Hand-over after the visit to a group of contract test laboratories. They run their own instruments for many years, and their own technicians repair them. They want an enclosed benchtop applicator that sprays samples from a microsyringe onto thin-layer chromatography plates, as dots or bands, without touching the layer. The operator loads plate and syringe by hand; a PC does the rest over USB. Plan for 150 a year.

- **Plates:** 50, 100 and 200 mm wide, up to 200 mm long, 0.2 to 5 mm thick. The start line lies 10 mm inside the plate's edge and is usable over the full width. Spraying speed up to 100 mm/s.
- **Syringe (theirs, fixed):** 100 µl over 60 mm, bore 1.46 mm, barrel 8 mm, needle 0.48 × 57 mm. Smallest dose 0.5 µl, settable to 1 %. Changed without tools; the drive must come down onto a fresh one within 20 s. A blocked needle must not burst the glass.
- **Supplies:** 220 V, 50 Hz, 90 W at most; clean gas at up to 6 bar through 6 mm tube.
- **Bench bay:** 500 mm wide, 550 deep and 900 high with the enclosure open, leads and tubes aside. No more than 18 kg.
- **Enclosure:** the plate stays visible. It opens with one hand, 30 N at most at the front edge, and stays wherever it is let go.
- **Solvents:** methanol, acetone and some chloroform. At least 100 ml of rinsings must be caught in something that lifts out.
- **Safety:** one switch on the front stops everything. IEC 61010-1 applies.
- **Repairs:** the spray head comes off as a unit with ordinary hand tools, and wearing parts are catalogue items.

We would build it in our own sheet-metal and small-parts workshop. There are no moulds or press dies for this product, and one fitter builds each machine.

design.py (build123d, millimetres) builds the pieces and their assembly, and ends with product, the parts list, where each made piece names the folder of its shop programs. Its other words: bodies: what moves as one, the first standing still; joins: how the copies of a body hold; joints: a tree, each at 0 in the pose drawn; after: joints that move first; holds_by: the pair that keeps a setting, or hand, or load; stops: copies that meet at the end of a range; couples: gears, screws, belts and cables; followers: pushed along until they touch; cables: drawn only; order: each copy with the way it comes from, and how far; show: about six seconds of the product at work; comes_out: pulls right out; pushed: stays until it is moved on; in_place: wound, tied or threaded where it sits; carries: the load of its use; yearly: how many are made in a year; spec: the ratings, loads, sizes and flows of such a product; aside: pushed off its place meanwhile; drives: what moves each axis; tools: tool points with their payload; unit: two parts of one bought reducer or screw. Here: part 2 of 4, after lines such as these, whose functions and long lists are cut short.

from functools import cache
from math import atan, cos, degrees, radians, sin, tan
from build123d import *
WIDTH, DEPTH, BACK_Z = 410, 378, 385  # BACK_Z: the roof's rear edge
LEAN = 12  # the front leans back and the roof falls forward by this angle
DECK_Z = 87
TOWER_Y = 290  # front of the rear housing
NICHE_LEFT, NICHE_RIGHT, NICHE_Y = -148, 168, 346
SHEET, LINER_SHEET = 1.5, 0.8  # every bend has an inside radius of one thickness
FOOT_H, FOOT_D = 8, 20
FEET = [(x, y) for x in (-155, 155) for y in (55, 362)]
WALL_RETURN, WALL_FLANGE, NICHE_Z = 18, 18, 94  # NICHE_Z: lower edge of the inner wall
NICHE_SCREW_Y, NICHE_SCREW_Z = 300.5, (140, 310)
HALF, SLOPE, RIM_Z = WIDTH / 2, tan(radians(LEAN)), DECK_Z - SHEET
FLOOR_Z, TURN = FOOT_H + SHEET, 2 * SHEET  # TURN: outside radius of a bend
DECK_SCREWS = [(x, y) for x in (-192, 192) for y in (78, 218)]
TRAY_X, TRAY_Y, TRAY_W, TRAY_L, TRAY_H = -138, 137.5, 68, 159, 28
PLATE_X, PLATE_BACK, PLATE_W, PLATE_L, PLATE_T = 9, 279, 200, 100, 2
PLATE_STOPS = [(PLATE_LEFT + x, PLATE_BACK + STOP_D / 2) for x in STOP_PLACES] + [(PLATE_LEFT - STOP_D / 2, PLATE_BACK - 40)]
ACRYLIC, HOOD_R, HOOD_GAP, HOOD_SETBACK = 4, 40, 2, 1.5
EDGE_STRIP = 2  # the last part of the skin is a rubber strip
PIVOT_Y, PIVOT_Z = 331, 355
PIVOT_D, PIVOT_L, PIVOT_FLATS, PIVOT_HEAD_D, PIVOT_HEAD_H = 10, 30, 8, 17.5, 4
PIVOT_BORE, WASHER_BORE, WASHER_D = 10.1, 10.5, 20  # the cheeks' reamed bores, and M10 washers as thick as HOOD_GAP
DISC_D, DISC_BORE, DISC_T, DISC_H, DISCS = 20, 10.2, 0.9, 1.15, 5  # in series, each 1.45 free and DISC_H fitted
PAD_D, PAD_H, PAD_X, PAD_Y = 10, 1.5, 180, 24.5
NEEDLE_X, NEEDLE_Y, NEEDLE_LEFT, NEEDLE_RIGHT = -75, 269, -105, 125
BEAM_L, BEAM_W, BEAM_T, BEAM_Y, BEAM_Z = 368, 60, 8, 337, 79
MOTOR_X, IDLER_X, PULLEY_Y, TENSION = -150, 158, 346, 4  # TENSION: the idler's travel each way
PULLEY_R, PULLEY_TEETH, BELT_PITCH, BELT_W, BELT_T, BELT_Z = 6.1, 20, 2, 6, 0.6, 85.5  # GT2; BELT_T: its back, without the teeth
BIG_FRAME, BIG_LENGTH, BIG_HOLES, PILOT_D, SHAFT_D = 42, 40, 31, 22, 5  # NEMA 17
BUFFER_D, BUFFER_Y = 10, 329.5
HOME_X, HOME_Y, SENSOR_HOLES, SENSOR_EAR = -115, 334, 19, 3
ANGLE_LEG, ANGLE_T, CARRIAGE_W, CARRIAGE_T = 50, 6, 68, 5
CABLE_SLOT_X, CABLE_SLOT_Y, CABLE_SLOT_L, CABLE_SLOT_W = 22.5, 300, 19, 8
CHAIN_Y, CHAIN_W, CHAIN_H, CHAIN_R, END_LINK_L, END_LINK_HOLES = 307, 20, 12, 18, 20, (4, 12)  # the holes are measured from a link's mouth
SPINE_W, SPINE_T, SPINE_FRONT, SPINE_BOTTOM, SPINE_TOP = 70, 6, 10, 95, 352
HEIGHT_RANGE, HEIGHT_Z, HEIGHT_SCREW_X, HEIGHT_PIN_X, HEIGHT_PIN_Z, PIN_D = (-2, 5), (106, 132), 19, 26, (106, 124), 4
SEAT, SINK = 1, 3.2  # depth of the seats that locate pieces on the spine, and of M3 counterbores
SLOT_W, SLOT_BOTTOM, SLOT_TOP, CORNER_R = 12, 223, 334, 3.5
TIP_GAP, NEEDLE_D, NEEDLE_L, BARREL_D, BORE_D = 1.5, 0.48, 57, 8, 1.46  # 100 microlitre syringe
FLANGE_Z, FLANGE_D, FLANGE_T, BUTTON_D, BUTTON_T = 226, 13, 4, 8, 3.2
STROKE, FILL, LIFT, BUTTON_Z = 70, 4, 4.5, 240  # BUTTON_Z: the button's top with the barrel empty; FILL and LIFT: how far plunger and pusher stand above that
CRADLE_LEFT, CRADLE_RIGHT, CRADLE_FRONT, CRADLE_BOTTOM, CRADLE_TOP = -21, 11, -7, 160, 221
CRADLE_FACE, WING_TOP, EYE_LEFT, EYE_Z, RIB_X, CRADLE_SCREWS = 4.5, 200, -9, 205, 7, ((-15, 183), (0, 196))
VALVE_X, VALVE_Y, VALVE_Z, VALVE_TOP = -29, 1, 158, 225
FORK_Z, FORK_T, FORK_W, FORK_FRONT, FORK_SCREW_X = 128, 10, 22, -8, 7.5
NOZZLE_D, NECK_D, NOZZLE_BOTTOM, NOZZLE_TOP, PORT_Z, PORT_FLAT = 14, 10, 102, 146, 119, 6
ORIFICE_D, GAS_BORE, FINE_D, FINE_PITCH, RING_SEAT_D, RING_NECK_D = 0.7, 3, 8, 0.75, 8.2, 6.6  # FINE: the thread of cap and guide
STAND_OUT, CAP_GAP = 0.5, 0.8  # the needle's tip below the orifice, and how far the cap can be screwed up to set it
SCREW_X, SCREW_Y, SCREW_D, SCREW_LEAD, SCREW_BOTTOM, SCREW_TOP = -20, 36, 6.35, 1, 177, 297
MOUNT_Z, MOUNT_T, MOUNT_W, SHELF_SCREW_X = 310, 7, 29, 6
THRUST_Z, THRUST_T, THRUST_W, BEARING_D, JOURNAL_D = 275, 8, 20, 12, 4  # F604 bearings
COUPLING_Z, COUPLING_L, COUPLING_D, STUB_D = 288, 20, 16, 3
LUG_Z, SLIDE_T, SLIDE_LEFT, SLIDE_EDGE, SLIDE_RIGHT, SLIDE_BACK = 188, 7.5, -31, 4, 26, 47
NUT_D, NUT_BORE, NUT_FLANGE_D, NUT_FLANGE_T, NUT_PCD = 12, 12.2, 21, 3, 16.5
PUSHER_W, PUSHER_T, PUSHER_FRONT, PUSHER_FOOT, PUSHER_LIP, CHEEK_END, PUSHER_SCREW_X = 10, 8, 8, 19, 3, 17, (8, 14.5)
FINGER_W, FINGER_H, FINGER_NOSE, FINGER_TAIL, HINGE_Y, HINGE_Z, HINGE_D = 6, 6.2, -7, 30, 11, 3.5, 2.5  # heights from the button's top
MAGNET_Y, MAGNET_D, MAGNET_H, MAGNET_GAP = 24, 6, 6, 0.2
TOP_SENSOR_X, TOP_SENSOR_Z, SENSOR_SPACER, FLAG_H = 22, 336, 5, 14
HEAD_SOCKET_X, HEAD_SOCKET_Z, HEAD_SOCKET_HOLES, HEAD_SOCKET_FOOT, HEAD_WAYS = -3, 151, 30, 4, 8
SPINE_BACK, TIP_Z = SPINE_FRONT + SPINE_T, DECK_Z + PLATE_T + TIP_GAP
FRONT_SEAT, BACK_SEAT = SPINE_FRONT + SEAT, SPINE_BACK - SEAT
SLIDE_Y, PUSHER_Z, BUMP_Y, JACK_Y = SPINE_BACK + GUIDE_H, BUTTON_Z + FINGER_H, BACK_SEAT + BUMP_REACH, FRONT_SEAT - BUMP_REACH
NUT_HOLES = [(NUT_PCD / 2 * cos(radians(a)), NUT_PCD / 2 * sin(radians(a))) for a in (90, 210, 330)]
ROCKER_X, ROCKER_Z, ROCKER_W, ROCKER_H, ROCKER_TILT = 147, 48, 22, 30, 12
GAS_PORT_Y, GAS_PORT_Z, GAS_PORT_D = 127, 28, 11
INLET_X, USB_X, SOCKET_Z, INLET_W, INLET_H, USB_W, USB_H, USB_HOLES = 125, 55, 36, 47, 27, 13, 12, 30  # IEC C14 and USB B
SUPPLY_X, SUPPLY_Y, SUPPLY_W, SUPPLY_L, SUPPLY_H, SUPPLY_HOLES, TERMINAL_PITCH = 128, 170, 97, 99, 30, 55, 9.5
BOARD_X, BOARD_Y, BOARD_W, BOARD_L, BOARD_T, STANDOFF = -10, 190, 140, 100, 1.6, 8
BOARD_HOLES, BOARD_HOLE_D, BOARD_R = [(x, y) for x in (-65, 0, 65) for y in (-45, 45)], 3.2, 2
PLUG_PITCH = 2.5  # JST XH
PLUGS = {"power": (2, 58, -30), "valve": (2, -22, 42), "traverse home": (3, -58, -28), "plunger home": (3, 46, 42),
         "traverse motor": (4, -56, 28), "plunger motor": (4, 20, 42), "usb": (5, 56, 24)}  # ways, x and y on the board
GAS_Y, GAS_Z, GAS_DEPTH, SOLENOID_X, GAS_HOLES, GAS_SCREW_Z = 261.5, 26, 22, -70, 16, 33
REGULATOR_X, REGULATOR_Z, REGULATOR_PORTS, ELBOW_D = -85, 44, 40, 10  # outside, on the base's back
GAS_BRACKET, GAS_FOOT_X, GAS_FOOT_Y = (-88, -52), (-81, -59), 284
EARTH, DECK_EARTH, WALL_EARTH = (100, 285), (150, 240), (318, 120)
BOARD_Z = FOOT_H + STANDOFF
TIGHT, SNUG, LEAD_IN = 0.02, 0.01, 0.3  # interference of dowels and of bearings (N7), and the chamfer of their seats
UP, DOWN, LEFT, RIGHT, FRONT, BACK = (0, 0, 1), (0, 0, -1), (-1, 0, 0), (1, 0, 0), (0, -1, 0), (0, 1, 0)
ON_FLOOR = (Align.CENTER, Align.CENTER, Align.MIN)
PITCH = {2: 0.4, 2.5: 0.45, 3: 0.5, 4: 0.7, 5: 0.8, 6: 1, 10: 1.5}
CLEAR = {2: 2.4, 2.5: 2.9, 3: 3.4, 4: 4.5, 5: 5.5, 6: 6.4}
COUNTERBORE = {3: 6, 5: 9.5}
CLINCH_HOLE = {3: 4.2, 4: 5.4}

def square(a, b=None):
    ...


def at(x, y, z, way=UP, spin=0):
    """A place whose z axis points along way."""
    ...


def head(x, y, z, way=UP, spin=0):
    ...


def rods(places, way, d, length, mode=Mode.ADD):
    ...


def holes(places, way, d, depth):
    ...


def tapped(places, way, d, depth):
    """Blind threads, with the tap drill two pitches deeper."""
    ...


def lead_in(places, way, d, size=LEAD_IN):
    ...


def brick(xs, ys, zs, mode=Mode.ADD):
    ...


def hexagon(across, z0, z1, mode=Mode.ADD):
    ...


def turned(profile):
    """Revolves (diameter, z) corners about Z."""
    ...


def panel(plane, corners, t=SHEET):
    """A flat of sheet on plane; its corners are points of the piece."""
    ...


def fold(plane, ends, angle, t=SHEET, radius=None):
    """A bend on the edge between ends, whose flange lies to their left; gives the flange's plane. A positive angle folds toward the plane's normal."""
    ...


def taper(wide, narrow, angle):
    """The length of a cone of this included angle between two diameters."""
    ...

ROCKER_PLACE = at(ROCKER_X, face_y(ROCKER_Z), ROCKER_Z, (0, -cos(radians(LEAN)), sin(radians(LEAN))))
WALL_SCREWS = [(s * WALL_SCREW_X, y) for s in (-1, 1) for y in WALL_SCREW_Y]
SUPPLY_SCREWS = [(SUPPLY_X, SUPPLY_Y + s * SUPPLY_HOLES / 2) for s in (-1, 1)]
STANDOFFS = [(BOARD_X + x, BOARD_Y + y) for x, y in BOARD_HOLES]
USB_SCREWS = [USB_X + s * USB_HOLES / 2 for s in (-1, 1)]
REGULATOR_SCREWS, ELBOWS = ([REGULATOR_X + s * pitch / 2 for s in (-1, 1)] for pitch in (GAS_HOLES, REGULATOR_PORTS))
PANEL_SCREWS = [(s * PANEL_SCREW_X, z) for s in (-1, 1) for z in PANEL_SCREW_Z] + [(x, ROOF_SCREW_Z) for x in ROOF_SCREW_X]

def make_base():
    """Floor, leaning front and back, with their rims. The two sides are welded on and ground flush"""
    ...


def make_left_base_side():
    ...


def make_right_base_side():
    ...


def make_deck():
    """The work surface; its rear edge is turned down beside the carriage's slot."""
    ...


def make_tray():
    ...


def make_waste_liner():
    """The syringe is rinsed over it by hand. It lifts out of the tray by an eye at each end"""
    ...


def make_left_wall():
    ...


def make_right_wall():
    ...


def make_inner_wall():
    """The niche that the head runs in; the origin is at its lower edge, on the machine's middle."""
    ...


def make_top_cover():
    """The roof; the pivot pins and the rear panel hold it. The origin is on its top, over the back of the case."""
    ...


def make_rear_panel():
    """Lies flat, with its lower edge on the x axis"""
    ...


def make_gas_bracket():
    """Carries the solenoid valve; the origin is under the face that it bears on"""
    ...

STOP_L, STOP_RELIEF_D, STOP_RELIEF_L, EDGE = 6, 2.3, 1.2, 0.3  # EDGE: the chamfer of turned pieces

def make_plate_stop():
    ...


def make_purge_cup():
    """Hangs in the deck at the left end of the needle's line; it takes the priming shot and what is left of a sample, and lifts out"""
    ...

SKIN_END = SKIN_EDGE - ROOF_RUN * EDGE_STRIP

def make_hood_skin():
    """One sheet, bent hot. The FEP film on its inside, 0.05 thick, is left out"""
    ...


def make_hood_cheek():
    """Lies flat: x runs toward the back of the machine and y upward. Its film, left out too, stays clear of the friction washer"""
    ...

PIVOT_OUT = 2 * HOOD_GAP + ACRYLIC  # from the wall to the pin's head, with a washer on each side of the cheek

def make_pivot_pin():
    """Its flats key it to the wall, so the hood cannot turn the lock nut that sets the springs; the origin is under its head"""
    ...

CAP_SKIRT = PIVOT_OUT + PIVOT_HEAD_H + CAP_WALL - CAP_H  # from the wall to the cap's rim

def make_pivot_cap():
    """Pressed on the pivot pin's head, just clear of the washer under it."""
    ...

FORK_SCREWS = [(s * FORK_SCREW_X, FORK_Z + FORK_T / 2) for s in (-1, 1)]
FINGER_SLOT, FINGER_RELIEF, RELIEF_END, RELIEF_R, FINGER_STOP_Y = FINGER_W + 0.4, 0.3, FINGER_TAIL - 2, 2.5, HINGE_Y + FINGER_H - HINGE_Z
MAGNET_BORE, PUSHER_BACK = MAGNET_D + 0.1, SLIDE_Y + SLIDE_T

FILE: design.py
@cache
def make_pusher():
    """A bridge from the slide through the spine, with the finger between its cheeks and a lip behind the slide. The origin is on the syringe's axis, level with the button's top"""
    x, gap, back, high = PUSHER_W / 2, FINGER_SLOT / 2, PUSHER_BACK + PUSHER_LIP, FINGER_H + PUSHER_T
    with BuildPart() as pusher:
        with BuildSketch() as outline:
            Polygon((-x, PUSHER_FRONT), (x, PUSHER_FRONT), (x, SLIDE_Y), (PUSHER_FOOT, SLIDE_Y), (PUSHER_FOOT, back), (-x, back), align=None)
            fillet(outline.vertices().sort_by_distance((x, SLIDE_Y, 0))[0], CORNER_R)
        extrude(amount=high)
        brick((-x, PUSHER_FOOT), (CHEEK_END, PUSHER_BACK), (0, FINGER_H), Mode.SUBTRACT)
        with BuildSketch(), Locations((0, RELIEF_END / 2)):  # only the land behind this slot touches the finger
            RectangleRounded(FINGER_SLOT, RELIEF_END, RELIEF_R)
        extrude(amount=FINGER_H + FINGER_RELIEF, mode=Mode.SUBTRACT)
        brick((-gap, gap), (PUSHER_FRONT, FINGER_STOP_Y), (0, high), Mode.SUBTRACT)
        holes([(0, MAGNET_Y, FINGER_H)], UP, MAGNET_BORE, MAGNET_GAP + MAGNET_H)
        holes([(-x, HINGE_Y, HINGE_Z)], RIGHT, HINGE_D - TIGHT, PUSHER_W)
        holes([(x, SLIDE_Y + SLIDE_T / 2, 0) for x in PUSHER_SCREW_X], UP, CLEAR[3], high)
    return pusher.part


HINGE_BORE = HINGE_D + 0.05


@cache
def make_pusher_finger():
    """Its ridge presses the plunger's button, and the magnet holds its tail. It is flipped up to change the syringe, and it flips by itself at about 10 N, or 60 bar, if the needle is blocked"""
    with BuildPart() as finger:
        with BuildSketch(Plane.YZ) as side:
            Polygon((FINGER_NOSE, 2.5), (0, 0), (FINGER_TAIL, 1.2), (FINGER_TAIL, FINGER_H), (FINGER_NOSE, FINGER_H), align=None)
            fillet(side.vertices().group_by(Axis.X)[0], 1)
            with Locations((HINGE_Y, HINGE_Z)):
                Circle(HINGE_BORE / 2, mode=Mode.SUBTRACT)
        extrude(amount=FINGER_W / 2, both=True)
    return finger.part


@cache
def make_plunger_flag():
    """Held by the pusher's screws"""
    left, root, y = SLIDE_EDGE, TOP_SENSOR_X + SHEET / 2 - TURN, SLIDE_T / 2
    with BuildPart() as flag:
        panel(Plane.XY, [(left, -y, 0), (root, -y, 0), (root, y, 0), (left, y, 0)])
        blade = fold(Plane.XY, [(root, y, 0), (root, -y, 0)], 90)
        panel(blade, [(0, -y, TURN), (0, y, TURN), (0, y, FLAG_H), (0, -y, FLAG_H)])
        holes([(x, 0, 0) for x in PUSHER_SCREW_X], UP, CLEAR[3], SHEET)
    return flag.part


EYE_D, EYE_LEAD_IN, WING_R, RIB_R = BARREL_D + 0.3, 1, 5, 2.5


@cache
def make_cradle():
    """The syringe drops through its eye, which aims the needle at the nozzle and steadies the barrel; the origin is on the syringe's axis."""
    high, wing, eye = (z - CRADLE_BOTTOM for z in (CRADLE_TOP, WING_TOP, EYE_Z))
    with BuildPart() as cradle:
        with BuildSketch(Plane.XZ.offset(-FRONT_SEAT)) as plate:
            Polygon((CRADLE_LEFT, 0), (CRADLE_RIGHT, 0), (CRADLE_RIGHT, high), (EYE_LEFT, high), (EYE_LEFT, wing), (CRADLE_LEFT, wing), align=None)
            fillet(plate.vertices().sort_by_distance((EYE_LEFT, wing, 0))[0], WING_R)
        extrude(amount=FRONT_SEAT - CRADLE_FACE)
        with BuildSketch(Plane.XZ.offset(-CRADLE_FACE)) as boss:
            Polygon((RIB_X, 0), (CRADLE_RIGHT, 0), (CRADLE_RIGHT, high), (EYE_LEFT, high), (EYE_LEFT, eye), (RIB_X, eye), align=None)
            fillet(boss.vertices().sort_by_distance((RIB_X, eye, 0))[0], RIB_R)
        extrude(amount=CRADLE_FACE - CRADLE_FRONT)
        holes([(0, 0, high)], DOWN, EYE_D, high - eye)
        lead_in([(0, 0, high)], DOWN, EYE_D, EYE_LEAD_IN)
        screws = [(x, CRADLE_FACE, z - CRADLE_BOTTOM) for x, z in CRADLE_SCREWS]
        holes(screws, BACK, CLEAR[3], FRONT_SEAT - CRADLE_FACE)
        holes(screws, BACK, COUNTERBORE[3], SINK)
    return cradle.part


HORN_LEAD_IN = 1


@cache
def make_nozzle_fork():
    """The nozzle stays in it, held by a set screw."""
    with BuildPart() as fork:
        with BuildSketch() as outline:
            with Locations((0, FORK_FRONT)):
                Rectangle(FORK_W, FRONT_SEAT - FORK_FRONT, align=(Align.CENTER, Align.MIN))
                SlotCenterToCenter(-2 * FORK_FRONT, NECK_D, rotation=90, mode=Mode.SUBTRACT)
            chamfer(outline.vertices().group_by(Axis.Y)[0], HORN_LEAD_IN)
        extrude(amount=FORK_T)
        with BuildSketch(Plane.YZ), Locations((FORK_FRONT, 0), (FORK_FRONT, FORK_T)):
            RegularPolygon(HORN_LEAD_IN, 4)
        extrude(amount=FORK_W, both=True, mode=Mode.SUBTRACT)
        holes([(FORK_W / 2, 0, FORK_T / 2)], LEFT, 3, FORK_W / 2)
        tapped([(x, FRONT_SEAT, z - FORK_Z) for x, z in FORK_SCREWS], FRONT, 3, 7.2)
    return fork.part


NOZZLE_L, NECK = NOZZLE_TOP - NOZZLE_BOTTOM, (FORK_Z - 0.2 - NOZZLE_BOTTOM, FORK_Z + FORK_T - NOZZLE_BOTTOM)
GUIDE_DEPTH, CAP_TAP, RING_SEAT, PORT_FLAT_L, PORT_THREAD_L = 6, 12, 5.5, 10, 4.2
NECK_TURNED, FINE_CORE, CORE_DEPTH = NECK_D - 0.06, FINE_D - FINE_PITCH, CAP_TAP + 2 * FINE_PITCH
GUIDE_TAP = NOZZLE_L - GUIDE_DEPTH - 2 * FINE_PITCH
GUIDE_FLOOR = GUIDE_TAP - 2 * FINE_PITCH
PORT_AT, PORT_DEPTH = PORT_Z - NOZZLE_BOTTOM, PORT_FLAT - 0.4


@cache
def make_nozzle_body():
    """Gas enters by the M5 port and runs down round the needle."""
    with BuildPart() as body:
        turned([(RING_SEAT_D + 2 * EDGE, 0), (NOZZLE_D - 2 * EDGE, 0), (NOZZLE_D, EDGE), (NOZZLE_D, NECK[0]), (NECK_TURNED, NECK[0]), (NECK_TURNED, NECK[1]), (NOZZLE_D, NECK[1]),
                (NOZZLE_D, NOZZLE_L - EDGE), (NOZZLE_D - 2 * EDGE, NOZZLE_L), (FINE_D + 2 * EDGE, NOZZLE_L), (FINE_D, NOZZLE_L - EDGE), (FINE_D, GUIDE_TAP), (FINE_CORE, GUIDE_TAP),
                (FINE_CORE, GUIDE_FLOOR), (GAS_BORE, GUIDE_FLOOR), (GAS_BORE, CORE_DEPTH), (FINE_CORE, CORE_DEPTH), (FINE_CORE, CAP_TAP), (FINE_D, CAP_TAP), (FINE_D, RING_SEAT), (RING_SEAT_D, RING_SEAT), (RING_SEAT_D, EDGE)])
        brick((-NOZZLE_D, -PORT_FLAT), (-NOZZLE_D, NOZZLE_D), (PORT_AT - PORT_FLAT_L / 2, PORT_AT + PORT_FLAT_L / 2), Mode.SUBTRACT)
        holes([(-PORT_FLAT, 0, PORT_AT)], RIGHT, 5, PORT_THREAD_L)
        holes([(-PORT_FLAT, 0, PORT_AT)], RIGHT, 5 - PITCH[5], PORT_DEPTH)
    return body.part


CAP_Z = NOZZLE_BOTTOM - CAP_GAP
CAP_TIP = TIP_Z + STAND_OUT - CAP_Z
CAP_COLLAR, CAP_STUD_L, CAP_PILOT_D, CAP_GROOVE = 4, 10.5, RING_SEAT_D - 0.03, (3.5, 5)
INSERT_D, INSERT_FLATS, INSERT_L, INSERT_BORE, INSERT_FUNNEL_D = 4, 3, 4, 0.5, 2.4
CAP_BORE, CAP_ROOM_D, CAP_ROOM_Z, INSERT_SEAT_D, INSERT_Z = INSERT_D + 0.2, INSERT_D - 0.2, CAP_TIP + 4, INSERT_D - TIGHT, CAP_TIP + 5
CAP_CONE = [(2.5, CAP_TIP), (NOZZLE_D - 3, -CAP_COLLAR), (NOZZLE_D - 2 * EDGE, -CAP_COLLAR), (NOZZLE_D, EDGE - CAP_COLLAR)]


@cache
def make_nozzle_cap():
    """Its pilot centres it in the body. It is turned to set how far the needle stands out, and its O-ring seals it and keeps the setting."""
    with BuildPart() as cap:
        turned([(ORIFICE_D, CAP_TIP), *CAP_CONE, (NOZZLE_D, -EDGE), (NOZZLE_D - 2 * EDGE, 0), (CAP_PILOT_D, 0), (CAP_PILOT_D, CAP_GROOVE[0]), (RING_NECK_D, CAP_GROOVE[0]),
                (RING_NECK_D, CAP_GROOVE[1]), (FINE_D, CAP_GROOVE[1]), (FINE_D, CAP_STUD_L - 0.5), (FINE_D - 1, CAP_STUD_L), (CAP_BORE + 2 * EDGE, CAP_STUD_L), (CAP_BORE, CAP_STUD_L - EDGE),
                (CAP_BORE, INSERT_Z + INSERT_L), (INSERT_SEAT_D, INSERT_Z + INSERT_L), (INSERT_SEAT_D, INSERT_Z), (CAP_ROOM_D, INSERT_Z), (CAP_ROOM_D, CAP_ROOM_Z),
                (ORIFICE_D, CAP_ROOM_Z - taper(CAP_ROOM_D, ORIFICE_D, 118))])
    return cap.part


@cache
def make_centring_insert():
    """Square bar with its corners turned: it holds the needle on the orifice's axis 5 above the tip, and the gas passes its four flats"""
    with BuildPart() as insert:
        turned([(INSERT_BORE, 0), (INSERT_D - 0.1, 0), (INSERT_D, 0.2), (INSERT_D, INSERT_L), (INSERT_FUNNEL_D, INSERT_L), (INSERT_BORE, INSERT_L - taper(INSERT_FUNNEL_D, INSERT_BORE, 60))])
        Box(INSERT_FLATS, INSERT_FLATS, INSERT_L, align=ON_FLOOR, mode=Mode.INTERSECT)
    return insert.part


GUIDE_HEAD_D, GUIDE_HEAD_H, GUIDE_RELIEF_D, GUIDE_RELIEF_L, FUNNEL_D, SEAL_D = 12, 6.5, 6.8, 1.5, 5, 0.45
NOSE_SEAT, NOSE_BORE, NOSE_LEAD_IN = TIP_Z + NEEDLE_L - NOZZLE_TOP, BARREL_D + 0.1, 0.8
GUIDE_TIP = [(FINE_D - 1, -GUIDE_DEPTH), (FINE_D, 0.5 - GUIDE_DEPTH)]
SEAL_L, SEAL_ROOM_D = 0.8, 1.5  # the land that grips the needle, and the free bore below it
SEAL_TOP = NOSE_SEAT - taper(FUNNEL_D, SEAL_D, 60)
SEAL_ROOM_Z = SEAL_TOP - SEAL_L - taper(SEAL_ROOM_D, SEAL_D, 118)


@cache
def make_needle_guide():
    """The barrel's nose stands in its socket, so the needle carries no load; below that it funnels the needle in and seals round it with a short land, which the needle passes without buckling. Screwed home by hand, its head seals on the body."""
    with BuildPart() as guide:
        turned([(SEAL_ROOM_D, -GUIDE_DEPTH), *GUIDE_TIP, (FINE_D, -GUIDE_RELIEF_L), (GUIDE_RELIEF_D, -GUIDE_RELIEF_L), (GUIDE_RELIEF_D, 0), (GUIDE_HEAD_D, 0), (GUIDE_HEAD_D, GUIDE_HEAD_H),
                (NOSE_BORE + 2 * NOSE_LEAD_IN, GUIDE_HEAD_H), (NOSE_BORE, GUIDE_HEAD_H - NOSE_LEAD_IN), (NOSE_BORE, NOSE_SEAT), (FUNNEL_D, NOSE_SEAT), (SEAL_D, SEAL_TOP),
                (SEAL_D, SEAL_TOP - SEAL_L), (SEAL_ROOM_D, SEAL_ROOM_Z)])
    return guide.part


@cache
def make_controller_board():
    with BuildPart() as board:
        with BuildSketch():
            RectangleRounded(BOARD_W, BOARD_L, BOARD_R)
            with Locations(*BOARD_HOLES):
                Circle(BOARD_HOLE_D / 2, mode=Mode.SUBTRACT)
        extrude(amount=BOARD_T)
    return board.part


# ---- Standard parts


@cache
def make_cap_screw(d, length):
    """ISO 4762"""
    dk, key = {2: (3.8, 1.5), 2.5: (4.5, 2), 3: (5.5, 2.5), 4: (7, 3), 5: (8.5, 4)}[d]
    with BuildPart() as screw:
        turned([(0, -length), (0.76 * d, -length), (d, 0.12 * d - length), (d, 0), (dk, 0), (dk, 0.9 * d), (dk - 0.2 * d, d), (0, d)])
        hexagon(key, 0.45 * d, d, Mode.SUBTRACT)
    return screw.part


@cache
def make_button_screw(d, length):
    """ISO 7380"""
    dk, k, key = {3: (5.7, 1.65, 2), 4: (7.6, 2.2, 2.5), 5: (9.5, 2.75, 3)}[d]
    with BuildPart() as screw:
        with BuildSketch(Plane.XZ):
            with BuildLine():
                Polyline((0.23 * dk, k), (0, k), (0, -length), (0.38 * d, -length), (d / 2, 0.12 * d - length), (d / 2, 0), (dk / 2, 0), (dk / 2, 0.15 * k))
                RadiusArc((0.23 * dk, k), (dk / 2, 0.15 * k), 0.6 * dk)
            make_face()
        revolve(axis=Axis.Z)
        hexagon(key, 0.4 * k, k, Mode.SUBTRACT)
    return screw.part


@cache
def make_set_screw(d, length):
    """ISO 4026"""
    with BuildPart() as screw:
        turned([(0, -length), (0.76 * d, -length), (d, 0.12 * d - length), (d, 0), (0, 0)])
        hexagon(d / 2, -d / 2, 0, Mode.SUBTRACT)
    return screw.part


@cache
def make_thumb_screw(length):
    with BuildPart() as screw:
        turned([(0, -length), (2.3, -length), (3, 0.35 - length), (3, 0), (6, 0), (6, 1), (8, 1), (8, 3.6), (7.2, 4), (0, 4)])
        holes([Vector(4.2, 0, 1).rotate(Axis.Z, a) for a in range(0, 360, 20)], UP, 0.8, 3)
    return screw.part


@cache
def make_nut(d, across, high, collar=0):
    with BuildPart() as nut:
        hexagon(across, 0, high)
        if collar:
            rods([(0, 0, high)], UP, across - 1, collar)
        holes([(0, 0, 0)], UP, d, high + collar)
    return nut.part


@cache
def make_ring(bore, d, high):
    with BuildPart() as ring:
        turned([(bore, 0), (d, 0), (d, high), (bore, high)])
    return ring.part


@cache
def make_clinch_nut(d):
    body, high = {3: (6.3, 1.5), 4: (7.9, 2)}[d]
    with BuildPart() as nut:
        turned([(d, -0.9), (CLINCH_HOLE[d], -0.9), (CLINCH_HOLE[d], 0), (body, 0), (body, high), (d, high)])
    return nut.part


@cache
def make_pin(d, length):
    with BuildPart() as pin:
        Cylinder(d / 2, length, align=ON_FLOOR)
        chamfer(pin.edges().filter_by(GeomType.CIRCLE), 0.1 * d)
    return pin.part


@cache
def make_magnet():
    with BuildPart() as magnet:
        Cylinder(MAGNET_D / 2, MAGNET_H, align=ON_FLOOR)
        chamfer(magnet.edges().filter_by(GeomType.CIRCLE), 0.2)
    return magnet.part


@cache
def make_earth_stud():
    with BuildPart() as stud:
        turned([(0, 0), (4, 0), (4, 14.5), (3.1, 15), (0, 15)])
    return stud.part


@cache
def make_weld_stud():
    with BuildPart() as stud:
        turned([(0, 0), (5.5, 0), (5.5, 0.8), (4, 0.8), (4, 7.5), (3.1, 8), (0, 8)])
    return stud.part


LUG_T, LUG_L, LOCK_T, EARTH_NUT_H = 0.8, 16, 0.5, 3.2


@cache
def make_ring_lug():
    with BuildPart() as lug:
        Cylinder(4, LUG_T, align=ON_FLOOR)
        brick((0, 8), (-1.8, 1.8), (0, LUG_T))
        rods([(7, 0, 2.1)], RIGHT, 4, LUG_L - 7)
        holes([(0, 0, 0)], UP, 4.3, LUG_T)
    return lug.part


@cache
def make_hex_bolt(d, length):
    """ISO 4014"""
    with BuildPart() as bolt:
        turned([(0, -length), (0.76 * d, -length), (d, 0.12 * d - length), (d, 0), (5.9, 0), (5.9, 0.3), (0, 0.3)])
        hexagon(7, 0.3, 2.8)
    return bolt.part


@cache
def make_t_nut():
    """DIN 508 M4 x 5; z = 0 is its shoulder, and its tongue lies along x."""
    with BuildPart() as nut:
        brick((-4.5, 4.5), (-4.5, 4.5), (-3, 0))
        brick((-4.5, 4.5), (-2.3, 2.3), (0, 3.5))
        holes([(0, 0, -3)], UP, 4, 6.5)
    return nut.part


@cache
def make_disc_spring():
    """As fitted; its outer rim stands on z = 0."""
    with BuildPart() as disc:
        turned([(DISC_D, 0), (DISC_D - 1, 0), (DISC_BORE, DISC_H - DISC_T), (DISC_BORE, DISC_H), (DISC_BORE + 1, DISC_H), (DISC_D, DISC_T)])
    return disc.part


@cache
def make_o_ring(bore, cord):
    with BuildPart() as ring:
        Torus((bore + cord) / 2, cord / 2)
    return ring.part


@cache
def make_edge_strip():
    with BuildPart() as strip:
        brick((-HALF - HOOD_GAP, HALF + HOOD_GAP), (0, EDGE_STRIP), (-ACRYLIC, 0))
    return strip.part


CLIP_LANE, CLIP_GAP = 4, 2.5  # from an adhesive clip's base to its cables, and from its middle to each


@cache
def make_cable_clip(w, h):
    """A hook on an adhesive base; the cables run along y."""
    with BuildPart() as clip:
        brick((-w / 2, w / 2), (-6, 6), (0, 1))
        brick((-w / 2, w / 2), (-3, 3), (0, h))
        brick((1 - w / 2, w / 2 - 1), (-3, 3), (1, h - 1), Mode.SUBTRACT)
        brick((-1, 1), (-3, 3), (h - 1, h), Mode.SUBTRACT)
    return clip.part


@cache
def make_foot():
    with BuildPart() as foot:
        turned([(4.3, 0), (FOOT_D, 0), (FOOT_D - 3, -FOOT_H), (9, -FOOT_H), (9, -3), (4.3, -3)])
    return foot.part


@cache
def make_pad():
    with BuildPart() as pad:
        turned([(0, 0), (PAD_D, 0), (PAD_D - 1, -PAD_H), (0, -PAD_H)])
    return pad.part


@cache
def make_buffer():
    with BuildPart() as buffer:
        turned([(0, -6), (3, -6), (3, 0), (BUFFER_D, 0), (BUFFER_D, 9), (BUFFER_D - 2, 10), (0, 10)])
    return buffer.part


@cache
def make_cable_bush():
    """A barb at each end snaps under the wall."""
    x, low = CABLE_SLOT_L / 2, -CARRIAGE_T - 1.5
    with BuildPart() as bush:
        with BuildSketch(Plane.XZ):
            Polygon((-x - 0.4, -CARRIAGE_T), (0.3 - x, low), (x - 0.3, low), (x + 0.4, -CARRIAGE_T), align=None)
        extrude(amount=1, both=True)
        for grow, z0, z1, mode in ((-0.1, low, 0, Mode.ADD), (1.6, 0, 1, Mode.ADD), (-2, low, 1, Mode.SUBTRACT)):
            with BuildSketch(Plane.XY.offset(z0)):
                SlotOverall(CABLE_SLOT_L + grow, CABLE_SLOT_W + grow)
            extrude(amount=z1 - z0, mode=mode)
    return bush.part


# ---- Bought units


@cache
def make_stepper(frame, length, pitch, thread, deep):
    """Stator and end bells; the mounting face is at z = 0 and the socket points to +x."""
    with BuildPart() as motor:
        for z0, z1, corner in ((-0.22 * length, 0, 0.08), (-0.75 * length, -0.22 * length, 0.16), (-length, -0.75 * length, 0.08)):
            with BuildSketch(Plane.XY.offset(z0)) as section:
                Rectangle(frame, frame)
                chamfer(section.vertices(), corner * frame)
            extrude(amount=z1 - z0)
        rods([(0, 0, 0)], UP, PILOT_D, 2)
        brick((frame / 2, frame / 2 + 6), (-6, 6), (-length, 7 - length))
        holes([(0, 0, 8 - length)], UP, 0.55 * frame + 0.4, length - 16)
        holes([(0, 0, 2 - length)], UP, SHAFT_D + 0.06, length)
        holes([(*p, 0) for p in square(pitch)], DOWN, thread, deep)
    return motor.part


@cache
def make_rotor(frame, length, shaft):
    """The flat on its shaft faces +x."""
    with BuildPart() as rotor:
        turned([(0, 2.2 - length), (SHAFT_D, 2.2 - length), (SHAFT_D, 8.2 - length), (0.55 * frame, 8.2 - length), (0.55 * frame, -8.2), (SHAFT_D, -8.2), (SHAFT_D, shaft - 0.4), (SHAFT_D - 0.8, shaft), (0, shaft)])
        brick((2, 3), (-3, 3), (3, shaft), Mode.SUBTRACT)
    return rotor.part


def rail_section(w, h, grow=0):
    """Across a miniature profile rail, with a raceway in each flank."""
    with BuildSketch(Plane.YZ) as section:
        Rectangle(w + 2 * grow, h + grow, align=(Align.CENTER, Align.MIN))
        with Locations((w / 2, 0.72 * h), (-w / 2, 0.72 * h)):
            Circle(0.12 * h - grow, mode=Mode.SUBTRACT)
    return section.sketch


@cache
def make_rail(w, h, length, places, hole, sink, deep):
    with BuildPart() as rail:
        extrude(rail_section(w, h), amount=length / 2, both=True)
        holes([(x, 0, h) for x in places], DOWN, hole, h)
        holes([(x, 0, h) for x in places], DOWN, sink, deep)
    return rail.part


@cache
def make_rail_block(w, h, length, wide, low, high, pattern, thread, deep):
    """A steel body between two end caps with wipers; the origin is the rail's."""
    with BuildPart() as block:
        brick((-0.31 * length, 0.31 * length), (-wide / 2, wide / 2), (low, high))
        brick((-length / 2, length / 2), (0.3 - wide / 2, wide / 2 - 0.3), (low, high - 0.4))
        extrude(rail_section(w, h, 0.03), amount=length, both=True, mode=Mode.SUBTRACT)
        holes([(*p, high) for p in square(*pattern)], DOWN, thread, deep)
    return block.part


PULLEY_HUB, PULLEY_SCREW_Z = 11, -7.5  # below the middle of the belt


@cache
def make_pulley():
    with BuildPart() as pulley:
        turned([(SHAFT_D + 0.02, -PULLEY_HUB), (16, -PULLEY_HUB), (16, -3.5), (2 * PULLEY_R, -3.5), (2 * PULLEY_R, 3.5), (16, 3.5), (16, 5), (SHAFT_D + 0.02, 5)])
        holes([Vector(PULLEY_R - 0.2, 0, -3.5).rotate(Axis.Z, 360 * k / PULLEY_TEETH) for k in range(PULLEY_TEETH)], UP, 1.15, 7)
        holes([(0, 0, PULLEY_SCREW_Z)], RIGHT, 3, 8)
        holes([(0, 0, PULLEY_SCREW_Z)], BACK, 3, 8)
    return pulley.part


@cache
def make_idler():
    with BuildPart() as idler:
        turned([(9 - SNUG, -4.3), (18, -4.3), (18, -3.4), (2 * PULLEY_R, -3.4), (2 * PULLEY_R, 3.4), (18, 3.4), (18, 4), (9 - SNUG, 4)])
    return idler.part


@cache
def make_belt():
    """Drawn endless and without its teeth"""
    with BuildPart() as belt:
        with BuildSketch():
            SlotCenterToCenter(IDLER_X - MOTOR_X, 2 * (PULLEY_R + BELT_T))
            SlotCenterToCenter(IDLER_X - MOTOR_X, 2 * PULLEY_R, mode=Mode.SUBTRACT)
        extrude(amount=BELT_W / 2, both=True)
    return belt.part


LINK_FLOOR = 3.5


@cache
def make_chain_end_link():
    """The origin is under its mouth."""
    with BuildPart() as link:
        with BuildSketch(Plane.XZ):
            Rectangle(END_LINK_L - CHAIN_H / 2, CHAIN_H, align=(Align.MAX, Align.MIN))
            with Locations((CHAIN_H / 2 - END_LINK_L, CHAIN_H / 2)):
                Circle(CHAIN_H / 2)
        extrude(amount=CHAIN_W / 2, both=True)
        brick((-END_LINK_L, 0), (2.5 - CHAIN_W / 2, CHAIN_W / 2 - 2.5), (LINK_FLOOR, CHAIN_H), Mode.SUBTRACT)
        brick((-5, 0), (-CHAIN_W / 2, CHAIN_W / 2), (LINK_FLOOR + 7, CHAIN_H))
        holes([(-x, 0, 0) for x in END_LINK_HOLES], UP, 3, LINK_FLOOR)
    return link.part


@cache
def make_home_switch():
    """A slotted optical switch; the flag passes along y."""
    with BuildPart() as switch:
        with BuildSketch():
            SlotOverall(24.6, 6.2)
        extrude(amount=SENSOR_EAR)
        brick((-6, 6), (-3.1, 3.1), (0, 10.8))
        brick((-1.6, 1.6), (-4, 4), (SENSOR_EAR, 11), Mode.SUBTRACT)
        holes([(s * SENSOR_HOLES / 2, 0, 0) for s in (-1, 1)], UP, 3.3, SENSOR_EAR)
    return switch.part


@cache
def make_lead_screw():
    """Bought with its end machined; the origin is on its shoulder. The thread is drawn plain"""
    z = THRUST_Z - 1
    with BuildPart() as screw:
        turned([(0, SCREW_BOTTOM - z), (SCREW_D - 1.2, SCREW_BOTTOM - z), (SCREW_D, SCREW_BOTTOM + 0.6 - z), (SCREW_D, 0), (JOURNAL_D, 0), (JOURNAL_D, COUPLING_Z - 0.5 - z), (STUB_D, COUPLING_Z - z), (STUB_D, SCREW_TOP - 0.3 - z), (STUB_D - 0.6, SCREW_TOP - z), (0, SCREW_TOP - z)])
    return screw.part


@cache
def make_lead_nut():
    """The flanged half; the origin is under its flange."""
    with BuildPart() as nut:
        turned([(SCREW_D + 0.05, NUT_FLANGE_T), (NUT_FLANGE_D, NUT_FLANGE_T), (NUT_FLANGE_D, 0), (NUT_D, 0), (NUT_D, -3), (9, -3), (9, -8), (SCREW_D + 0.05, -8)])
        holes([(*p, 0) for p in NUT_HOLES], UP, CLEAR[2], NUT_FLANGE_T)
        brick((-1.5, 1.5), (-6, 6), (-8, -5), Mode.SUBTRACT)
    return nut.part


@cache
def make_nut_follower():
    """The second half rides on the thread, keyed to the first; the spring pushes them apart and takes up the play. Its thread is drawn plain"""
    with BuildPart() as nut:
        turned([(SCREW_D + 0.05, -5.5), (9, -5.5), (9, -13), (NUT_D, -13), (NUT_D, -16), (SCREW_D + 0.05, -16)])
        for s in (-1, 1):
            brick((s * 1.45, s * 6), (-6, 6), (-8.5, -5), Mode.SUBTRACT)
    return nut.part


@cache
def make_flanged_ring():
    """Outer ring and shields of an F604 bearing; z = 0 is under the flange."""
    with BuildPart() as ring:
        turned([(BEARING_D, -3), (BEARING_D, 0), (13.5, 0), (13.5, 1), (9.8, 1), (9.8, 0.7), (6.06, 0.7), (6.06, -2.7), (9.8, -2.7), (9.8, -3)])
    return ring.part


COUPLING_SCREW_Z = (3, COUPLING_L - 3)


@cache
def make_coupling():
    with BuildPart() as coupling:
        turned([(STUB_D + 0.02, 0), (COUPLING_D, 0), (COUPLING_D, COUPLING_L), (SHAFT_D + 0.02, COUPLING_L), (SHAFT_D + 0.02, 6), (STUB_D + 0.02, 6)])
        for k in range(4):
            brick((-9, 9), (-9, 4.5) if k % 2 else (-4.5, 9), (7 + 1.8 * k, 7.5 + 1.8 * k), Mode.SUBTRACT)
        holes([(0, 0, z) for z in COUPLING_SCREW_Z], RIGHT, 3, COUPLING_D)
    return coupling.part


BARREL_L, TIP_ROOM = FLANGE_Z - TIP_Z - NEEDLE_L, 0.5  # TIP_ROOM: left under the plunger when the pusher is on its stop


@cache
def make_syringe_barrel():
    """With its scale of 60; the origin is at the needle's root."""
    with BuildPart() as barrel:
        turned([(NEEDLE_D, 0), (BARREL_D - 2, 0), (BARREL_D, 1.5), (BARREL_D, BARREL_L), (BORE_D, BARREL_L), (BORE_D, 4), (NEEDLE_D, 4)])
        for k in range(21):
            brick((-3, 3), (-BARREL_D, (0.5 if k % 2 == 0 else 0.15) - BARREL_D / 2), (4.9 + 3 * k, 5.1 + 3 * k), Mode.SUBTRACT)
    return barrel.part


@cache
def make_syringe_needle():
    with BuildPart() as needle:
        turned([(0.13, -NEEDLE_L), (NEEDLE_D, -NEEDLE_L), (NEEDLE_D, 4), (0.13, 4)])
    return needle.part


@cache
def make_syringe_plunger():
    """The origin is on top of its button."""
    tip = TIP_Z + NEEDLE_L + 4 + TIP_ROOM - BUTTON_Z
    with BuildPart() as plunger:
        turned([(0, tip), (BORE_D - 0.04, tip), (BORE_D - 0.04, -BUTTON_T), (BUTTON_D, -BUTTON_T), (BUTTON_D, -0.5), (BUTTON_D - 1, 0), (0, 0)])
    return plunger.part


VALVE_OUTLET, VALVE_INLET, VALVE_STEM = 14, 28, 24  # from its middle to each mouth, and to the end of the stem's thread


@cache
def make_metering_valve():
    """An angle needle valve with a long bonnet; its inlet stem passes through the spine and ends in a barb, and its outlet is a push-in."""
    top, face = VALVE_TOP - VALVE_Z, SPINE_FRONT - VALVE_Y
    with BuildPart() as valve:
        brick((-6, 6), (-6, face), (-7, 7))
        turned([(0, -VALVE_OUTLET), (7, -VALVE_OUTLET), (9, 1 - VALVE_OUTLET), (9, 7), (10, 7), (10, top - 14), (6, top - 14), (6, top - 12), (11.5, top - 12), (11.5, top - 1), (9.5, top), (0, top)])
        holes([Vector(6, 0, top - 12).rotate(Axis.Z, a) for a in range(0, 360, 20)], UP, 1.2, 12)
        rods([(0, 0, 0)], BACK, 6, VALVE_STEM)
        rods([(0, 0, 0)], BACK, 3, VALVE_INLET)
        holes([(0, 0, -VALVE_OUTLET)], UP, 2, VALVE_OUTLET + 1)
        holes([(0, 0, 0)], BACK, 1.4, VALVE_INLET)
    return valve.part


@cache
def make_tube_nut():
    """Clamps the tube on the valve's barb."""
    with BuildPart() as nut:
        hexagon(8, 0, 9)
        holes([(0, 0, 0)], UP, 6, 6.5)
        holes([(0, 0, 0)], UP, 4.3, 9)
    return nut.part


FITTING_L = 11


@cache
def make_nozzle_fitting():
    with BuildPart() as fitting:
        turned([(0, -3), (5, -3), (5, 0), (7.8, 0), (7.8, FITTING_L - 2), (6, FITTING_L - 2), (6, FITTING_L - 1), (7.5, FITTING_L - 1), (7.5, FITTING_L), (0, FITTING_L)])
        hexagon(8, 0.5, 4)
        holes([(0, 0, -3)], UP, 2, FITTING_L + 3)
    return fitting.part


BULKHEAD_L = 22


@cache
def make_gas_inlet():
    """A push-in bulkhead union for 6 mm tube."""
    with BuildPart() as union:
        turned([(6, 3.5), (10, 3.5), (10, 2), (13, 2), (14, 1), (14, 0), (GAS_PORT_D, 0), (GAS_PORT_D, 2 - BULKHEAD_L), (10, 2 - BULKHEAD_L), (10, -BULKHEAD_L), (4, -BULKHEAD_L), (4, -8), (6, -8)])
    return union.part


GAS_REACH, REGULATOR_OUT, ELBOW_IN = 24, 18, 8  # from the valve's middle to each mouth; from the wall to the regulator's middle, and to its mouths inside

@cache
def make_regulator():
    """Knob above, filter bowl below and gauge behind; its two elbows reach in through the wall. The origin is the middle of its body."""
    with BuildPart() as regulator:
        brick((-12.5, 12.5), (-REGULATOR_OUT, GAS_DEPTH / 2), (-12, 12))
        turned([(0, -28), (14, -28), (20, -24), (20, 12), (16, 32), (20, 32), (20, 46), (18, 48), (0, 48)])
        holes([Vector(10.5, 0, 32).rotate(Axis.Z, a) for a in range(0, 360, 30)], UP, 2.5, 16)
        rods([(0, 0, 0)], BACK, 10, 15)
        rods([(0, 15, 0)], BACK, 26, 11)
        holes([(0, 26, 0)], FRONT, 23, 1)
        rods([(-REGULATOR_PORTS / 2 - 6, 0, 0)], RIGHT, ELBOW_D + 2, REGULATOR_PORTS + 12)
        elbows = [(x - REGULATOR_X, 0, 0) for x in ELBOWS]
        rods(elbows, FRONT, ELBOW_D, REGULATOR_OUT + ELBOW_IN)
        holes(elbows, FRONT, 2.5, REGULATOR_OUT + ELBOW_IN)
        holes(elbows[:1], RIGHT, 2, REGULATOR_PORTS)
        holes([(x - REGULATOR_X, -REGULATOR_OUT, 0) for x in REGULATOR_SCREWS], BACK, 3, 6)
    return regulator.part


@cache
def make_solenoid_valve():
    """A ported body with a push-in fitting at each end and two threads in its back."""
    with BuildPart() as valve:
        brick((-12.5, 12.5), (-GAS_DEPTH / 2, GAS_DEPTH / 2), (-12, 12))
        rods([(-GAS_REACH, 0, 0)], RIGHT, 10, 2 * GAS_REACH)
        holes([(-GAS_REACH, 0, 0)], RIGHT, 2.5, 2 * GAS_REACH)
        holes([(s * GAS_HOLES / 2, GAS_DEPTH / 2, GAS_SCREW_Z - GAS_Z) for s in (-1, 1)], FRONT, 3, 6)
        brick((-11, 11), (-GAS_DEPTH / 2, GAS_DEPTH / 2 - 1), (12, 40))
        hexagon(10, 40, 44)
    return valve.part


TERMINALS = {name: (k - 2) * TERMINAL_PITCH for k, name in enumerate(("plus", "minus", "earth", "neutral", "live"))}
TERMINAL_Z = 12


@cache
def make_power_supply():
    """A perforated case, with a covered five-way terminal strip at its front."""
    x, y = SUPPLY_W / 2, SUPPLY_L / 2
    with BuildPart() as supply:
        brick((-x, x), (14 - y, y), (0, SUPPLY_H))
        brick((-x, x), (-y, y), (0, 7))
        brick((-2.7 * TERMINAL_PITCH, 2.7 * TERMINAL_PITCH), (-y, 0), (0, 21))
        for middle in TERMINALS.values():
            brick((middle - 4, middle + 4), (-y, 2 - y), (8, 18), Mode.SUBTRACT)
        with BuildSketch(Plane.XY.offset(SUPPLY_H)), Locations((0, 7)), GridLocations(8, 8, 11, 9):
            Circle(2.2)
        extrude(amount=-1.5, mode=Mode.SUBTRACT)
        holes([(0, s * SUPPLY_HOLES / 2, 0) for s in (-1, 1)], UP, 3, 4)
    return supply.part


SNAP_BODY, TAB_L, BOOT_L = 20, 8, 18
INLET_TABS = {"live": (-14, 0), "neutral": (0, 0), "earth": (14, 0)}
ROCKER_TABS = {"live in": (5, 6), "neutral in": (-5, 6), "live out": (5, -6), "neutral out": (-5, -6)}


def snap_in(w, h, tabs):
    """A body for a w x h opening, with a barb at each end and 6.3 mm tabs behind."""
    brick((0.1 - w / 2, w / 2 - 0.1), (0.1 - h / 2, h / 2 - 0.1), (-SNAP_BODY, 0))
    with BuildSketch(Plane.YZ) as barbs:
        Polygon((-h / 2 - 0.5, -SHEET), (-h / 2 + 0.1, -8), (h / 2 - 0.1, -8), (h / 2 + 0.5, -SHEET), align=None)
    extrude(barbs.sketch, amount=5, both=True)
    for x, y in tabs.values():
        brick((x - 0.4, x + 0.4), (y - 3.15, y + 3.15), (-SNAP_BODY - TAB_L, -SNAP_BODY))


@cache
def make_mains_inlet():
    """IEC 60320 C14, with a fuse drawer beside it."""
    with BuildPart() as inlet:
        with BuildSketch():
            RectangleRounded(INLET_W + 3, INLET_H + 3, 2)
        extrude(amount=2.5)
        snap_in(INLET_W, INLET_H, INLET_TABS)
        with BuildSketch(Plane.XY.offset(2.5)):
            Polygon((-19, -8), (5, -8), (5, 4), (1, 8), (-15, 8), (-19, 4), align=None)
        extrude(amount=-17, mode=Mode.SUBTRACT)
        for x, y in ((-14, -2), (-7, 2), (0, -2)):
            brick((x - 1, x + 1), (y - 2, y + 2), (-14.5, 0))
        brick((10, 20), (-11, 11), (2.5, 3.5))
    return inlet.part


@cache
def make_receptacle():
    """A fully insulated 6.3 mm push-on terminal."""
    with BuildPart() as boot:
        brick((-2, 2), (-4.2, 4.2), (0, 11))
        rods([(0, 0, 11)], UP, 3.9, BOOT_L - 11)
        brick((-0.38, 0.38), (-3.15, 3.15), (0, TAB_L), Mode.SUBTRACT)
        holes([(0, 0, TAB_L)], UP, 2.6, BOOT_L)
    return boot.part


@cache
def make_switch_body():
    with BuildPart() as body:
        with BuildSketch():
            RectangleRounded(ROCKER_W + 4, ROCKER_H + 3, 1)
        extrude(amount=2)
        chamfer(body.edges().group_by(Axis.Z)[-1], 0.8)
        snap_in(ROCKER_W, ROCKER_H, ROCKER_TABS)
        brick((-9.1, 9.1), (-12.5, 12.5), (-7, 2), Mode.SUBTRACT)
        holes([(-10, 0, 0)], RIGHT, 2.06, 20)
    return body.part


@cache
def make_switch_rocker():
    with BuildPart() as rocker:
        with BuildSketch(Plane.YZ):
            Polygon((-11.4, -2), (11.4, -2), (10.4, 5.6), (0, 3.6), (-10.4, 5.6), align=None)
        extrude(amount=9, both=True)
        rods([(-9.9, 0, 0)], RIGHT, 2, 19.8)
    return rocker.part


USB_DEPTH = 24


@cache
def make_usb_socket():
    with BuildPart() as socket:
        with BuildSketch():
            SlotOverall(USB_HOLES + 9, 10)
        extrude(amount=-7)
        brick((-9, 9), (-8, 8), (-USB_DEPTH, 0))
        brick((-6, 6), (-5.5, 5.5), (0, SHEET))
        brick((-4.25, 4.25), (-3.9, 3.9), (-8, SHEET), Mode.SUBTRACT)
        brick((-2.8, 2.8), (-1.6, 1.6), (-8, 0))
        holes([(s * USB_HOLES / 2, 0, 0) for s in (-1, 1)], DOWN, 3, 7)
    return socket.part


PLUG_H = 9.8


@cache
def make_header(ways):
    """JST XH; two slots in its back wall key the plug."""
    x = (ways - 1) * PLUG_PITCH / 2
    with BuildPart() as header:
        brick((-x - 2.45, x + 2.45), (-3.4, 2.35), (0, 7))
        brick((-x - 1.65, x + 1.65), (-2.6, 1.55), (2, 7), Mode.SUBTRACT)
        for s in (-1, 1):
            brick((s * x - 0.5, s * x + 0.5), (0, 3), (3, 7), Mode.SUBTRACT)
    return header.part


@cache
def make_head_socket():
    """A header on an insulating foot with two ears."""
    with BuildPart() as socket:
        with BuildSketch():
            SlotOverall(HEAD_SOCKET_HOLES + 8, 8)
            with GridLocations(HEAD_SOCKET_HOLES, 0, 2, 1):
                Circle(CLEAR[3] / 2, mode=Mode.SUBTRACT)
        extrude(amount=HEAD_SOCKET_FOOT)
        with Locations((0, 0, HEAD_SOCKET_FOOT)):
            add(make_header(HEAD_WAYS))
    return socket.part


@cache
def make_plug(ways):
    x = (ways - 1) * PLUG_PITCH / 2
    with BuildPart() as plug:
        brick((-x - 1.66, x + 1.66), (-2.61, 1.56), (2, PLUG_H))
        brick((-x - 2.4, x + 2.4), (-2.6, 1.55), (PLUG_H - 1, PLUG_H))
        for s in (-1, 1):
            brick((s * x - 0.4, s * x + 0.4), (0, 2.2), (3.2, 7))
    return plug.part


@cache
def make_plate():
    with BuildPart() as plate:
        Box(PLATE_W, PLATE_L, PLATE_T, align=ON_FLOOR)
    return plate.part


# ---- Places

SIDES = ((-1, LEFT), (1, RIGHT))
INLET_PLACE = at(INLET_X, DEPTH, SOCKET_Z, BACK, 180)
BOOTS = {**{f"inlet {k}": INLET_PLACE * at(x, y, -SNAP_BODY, DOWN) for k, (x, y) in INLET_TABS.items()}, **{k: ROCKER_PLACE * at(x, y, -SNAP_BODY, DOWN) for k, (x, y) in ROCKER_TABS.items()}}
WELD_STUDS = [at(*DECK_EARTH, RIM_Z, DOWN, 180), at(HALF - SHEET, *WALL_EARTH, LEFT, -90)]
SECOND_SEAT = FLOOR_Z + LUG_T + LOCK_T + EARTH_NUT_H  # the inlet's earth lies lowest, under a nut of its own
LUGS = [at(*EARTH, FLOOR_Z, UP, 80), *[at(*EARTH, SECOND_SEAT + k * LUG_T, UP, a) for k, a in enumerate((200, 290, 10))], *[p * Pos(0, 0, 0.8) for p in WELD_STUDS]]
LOCK_WASHERS = [LUGS[k] * Pos(0, 0, LUG_T) for k in (0, 3, 4, 5)]
HEAD_CLIP_X, HEAD_CLIP_Z, MAINS_CLIP_Y, MAINS_Z = 30.7, (215, 285), (250, 120), 41
HEAD_LANES, MAINS_LANE = (SPINE_BACK + 2.8, SPINE_BACK + 6.6), HALF - SHEET - CLIP_LANE
NICHE_SCREWS = [(x, z, s) for x, s in ((NICHE_LEFT, -1), (NICHE_RIGHT, 1)) for z in NICHE_SCREW_Z]
SOCKETS = {name: at(BOARD_X + x, BOARD_Y + y, BOARD_Z + BOARD_T) for name, (ways, x, y) in PLUGS.items()}
BEARINGS = [head(SCREW_X, SCREW_Y, THRUST_Z, DOWN), head(SCREW_X, SCREW_Y, THRUST_Z + THRUST_T)]
BIG_MOTOR, SMALL_MOTOR = at(MOTOR_X, PULLEY_Y, BEAM_Z - BEAM_T), head(SCREW_X, SCREW_Y, MOUNT_Z + MOUNT_T, DOWN)
JACK_TIP = HEIGHT_PIN_Z[1] + PIN_D / 2
NUT_PLACE = head(SCREW_X, SCREW_Y, LUG_Z + SLIDE_T + LIFT)
BIG_DEEP, SMALL_DEEP, BLOCK_DEEP, RUNNER_DEEP = 4.5, 3.5, 3.5, 3  # tapped depths of the bought units


def pivot(s, out):
    """A place on the hood's axis, so far out from the wall on side s."""
    return at(s * (HALF + out), PIVOT_Y, PIVOT_Z, (s, 0, 0))


def sockets(ways):
    return [SOCKETS[name] for name, plug in PLUGS.items() if plug[0] == ways]


if __name__ == "__main__":
    assembly = Compound(children=[
        at(0, 0, FOOT_H) * make_base(),  # Base-1
        at(-HALF, 0, FOOT_H) * make_left_base_side(),  # Left base side-1
        at(HALF, 0, FOOT_H) * make_right_base_side(),  # Right base side-1
        *[at(*p, FLOOR_Z) * make_clinch_nut(4) for p in FEET],  # Foot nut
        *[at(*p, RIM_Z - SHEET, DOWN) * make_clinch_nut(4) for p in DECK_SCREWS + WALL_SCREWS],  # Rim nut
        *[at(*p, FOOT_H) * make_ring(3, CLINCH_HOLE[3], STANDOFF) for p in STANDOFFS],  # Standoff
        at(*EARTH, FOOT_H) * make_earth_stud(),  # Earth stud-1
        *[at(*p, FOOT_H) * make_foot() for p in FEET],  # Foot
        *[at(*p, FOOT_H - 3, DOWN) * make_button_screw(4, 8) for p in FEET],  # Foot screw
        at(0, 0, RIM_Z) * make_deck(),  # Deck-1
        at(TRAY_X, TRAY_Y, DECK_Z - TRAY_H - SHEET) * make_tray(),  # Tray-1
        at(TRAY_X, TRAY_Y, DECK_Z - TRAY_H) * make_waste_liner(),  # Waste liner-1
        at(NEEDLE_LEFT, NEEDLE_Y, DECK_Z) * make_purge_cup(),  # Purge cup-1
        *[at(*p, DECK_Z) * make_button_screw(4, 8) for p in DECK_SCREWS],  # Deck screw
        *[at(*p, DECK_Z) * make_plate_stop() for p in PLATE_STOPS],  # Plate stop
        *[at(*p, RIM_Z, DOWN) * make_nut(3, 5.5, 2.4) for p in PLATE_STOPS],  # Plate stop nut
        at(PLATE_X, PLATE_BACK - PLATE_L / 2, DECK_Z) * make_plate(),  # Chromatography plate-1
        at(-HALF, TOWER_Y, RIM_Z) * make_left_wall(),  # Left wall-1
        at(HALF, TOWER_Y, RIM_Z) * make_right_wall(),  # Right wall-1
        at(0, NICHE_Y, NICHE_Z) * make_inner_wall(),  # Inner wall-1
        at(0, DEPTH, BACK_Z) * make_top_cover(),  # Top cover-1
        at(0, DEPTH, RIM_Z, FRONT) * make_rear_panel(),  # Rear panel-1
        *[at(*p, RIM_Z + SHEET) * make_button_screw(4, 8) for p in WALL_SCREWS],  # Wall screw
        *[at(x + s * 2 * SHEET, NICHE_SCREW_Y, z, (s, 0, 0)) * make_clinch_nut(3) for x, z, s in NICHE_SCREWS],  # Inner wall nut
        *[at(x, NICHE_SCREW_Y, z, (-s, 0, 0)) * make_button_screw(3, 6) for x, z, s in NICHE_SCREWS],  # Inner wall screw
        *[at(x, DEPTH - 2 * SHEET, z, FRONT) * make_clinch_nut(3) for x, z in PANEL_SCREWS],  # Panel nut
        *[at(x, DEPTH, z, BACK) * make_button_screw(3, 6) for x, z in PANEL_SCREWS],  # Panel screw
        at(0, PIVOT_Y, PIVOT_Z) * make_hood_skin(),  # Hood skin-1
        Pos(0, PIVOT_Y, PIVOT_Z) * Pos(SKIN_END) * Rot(LEAN, 0, 0) * make_edge_strip(),  # Edge strip-1
        *[at(s * (HALF + HOOD_GAP + ACRYLIC / 2), PIVOT_Y, PIVOT_Z, RIGHT) * make_hood_cheek() for s in (-1, 1)],  # Hood cheek
        *[pivot(s, out) * make_ring(WASHER_BORE, WASHER_D, HOOD_GAP) for out in (0, HOOD_GAP + ACRYLIC) for s in (-1, 1)],  # Friction washer
        *[pivot(s, PIVOT_OUT) * make_pivot_pin() for s in (-1, 1)],  # Pivot pin
        *[pivot(s, -2 * SHEET - (k + k % 2) * DISC_H) * Rot(180 * (1 - k % 2), 0, 0) * make_disc_spring() for k in range(DISCS) for s in (-1, 1)],  # Disc spring
        *[pivot(s, -2 * SHEET - DISCS * DISC_H) * Rot(180, 0, 0) * make_nut(PIVOT_D, 16, 8.4, 3) for s in (-1, 1)],  # Pivot nut
        *[pivot(s, CAP_SKIRT) * make_pivot_cap() for s in (-1, 1)],  # Pivot cap
        *[at(s * PAD_X, PAD_Y, RIM_Z, DOWN) * make_pad() for s in (-1, 1)],  # Hood pad
        ROCKER_PLACE * make_switch_body(),  # Mains switch-1
        ROCKER_PLACE * Rot(-ROCKER_TILT, 0, 0) * make_switch_rocker(),  # Switch rocker-1
        INLET_PLACE * make_mains_inlet(),  # Mains inlet-1
        *[p * make_receptacle() for p in BOOTS.values()],  # Push-on terminal
        at(USB_X, DEPTH - SHEET, SOCKET_Z, BACK) * make_usb_socket(),  # USB socket-1
        *[at(x, DEPTH, SOCKET_Z, BACK) * make_button_screw(3, 6) for x in USB_SCREWS],  # USB screw
        at(SUPPLY_X, SUPPLY_Y, FLOOR_Z) * make_power_supply(),  # Power supply-1
        *[at(*p, FOOT_H, DOWN) * make_ring(3.2, 7, 0.5) for p in SUPPLY_SCREWS],  # Supply washer
        *[at(*p, FOOT_H - 0.5, DOWN) * make_button_screw(3, 5) for p in SUPPLY_SCREWS],  # Supply screw
        *[p * make_weld_stud() for p in WELD_STUDS],  # Bonding stud
        *[p * make_ring_lug() for p in LUGS],  # Earth lug
        *[p * make_ring(4.3, 8, LOCK_T) for p in LOCK_WASHERS],  # Earth washer
        *[p * Pos(0, 0, LOCK_T) * make_nut(4, 7, EARTH_NUT_H) for p in LOCK_WASHERS],  # Earth nut
        *[at(HALF - SHEET, y, MAINS_Z, LEFT, 90) * make_cable_clip(12, 8) for y in MAINS_CLIP_Y],  # Cable clip
        at(BOARD_X, BOARD_Y, BOARD_Z) * make_controller_board(),  # Controller board-1
        *[at(*p, BOARD_Z + BOARD_T) * make_button_screw(3, 6) for p in STANDOFFS],  # Board screw
        *[p * make_header(2) for p in sockets(2)],  # Header 2-way
        *[p * make_header(3) for p in sockets(3)],  # Header 3-way
        *[p * make_header(4) for p in sockets(4)],  # Header 4-way
        *[p * make_header(5) for p in sockets(5)],  # Header 5-way
        *[p * make_plug(2) for p in sockets(2)],  # Plug 2-way
        *[p * make_plug(3) for p in sockets(3)],  # Plug 3-way
        *[p * make_plug(4) for p in sockets(4)],  # Plug 4-way
        *[p * make_plug(5) for p in sockets(5)],  # Plug 5-way
        at(-HALF, GAS_PORT_Y, GAS_PORT_Z, LEFT) * make_gas_inlet(),  # Gas inlet-1
        at(SHEET - HALF, GAS_PORT_Y, GAS_PORT_Z, RIGHT) * make_nut(GAS_PORT_D, 14, 3),  # Gas inlet nut-1
        at(0, GAS_Y + GAS_DEPTH / 2, FLOOR_Z) * make_gas_bracket(),  # Gas bracket-1
        *[at(x, GAS_FOOT_Y, FLOOR_Z + SHEET) * make_clinch_nut(3) for x in GAS_FOOT_X],  # Gas bracket nut
        *[at(x, GAS_FOOT_Y, FOOT_H, DOWN) * make_button_screw(3, 6) for x in GAS_FOOT_X],  # Gas bracket screw
        at(REGULATOR_X, DEPTH + REGULATOR_OUT, REGULATOR_Z) * make_regulator(),  # Filter regulator-1
        *[at(x, DEPTH - SHEET, REGULATOR_Z, FRONT) * make_button_screw(3, 6) for x in REGULATOR_SCREWS],  # Gas unit screw
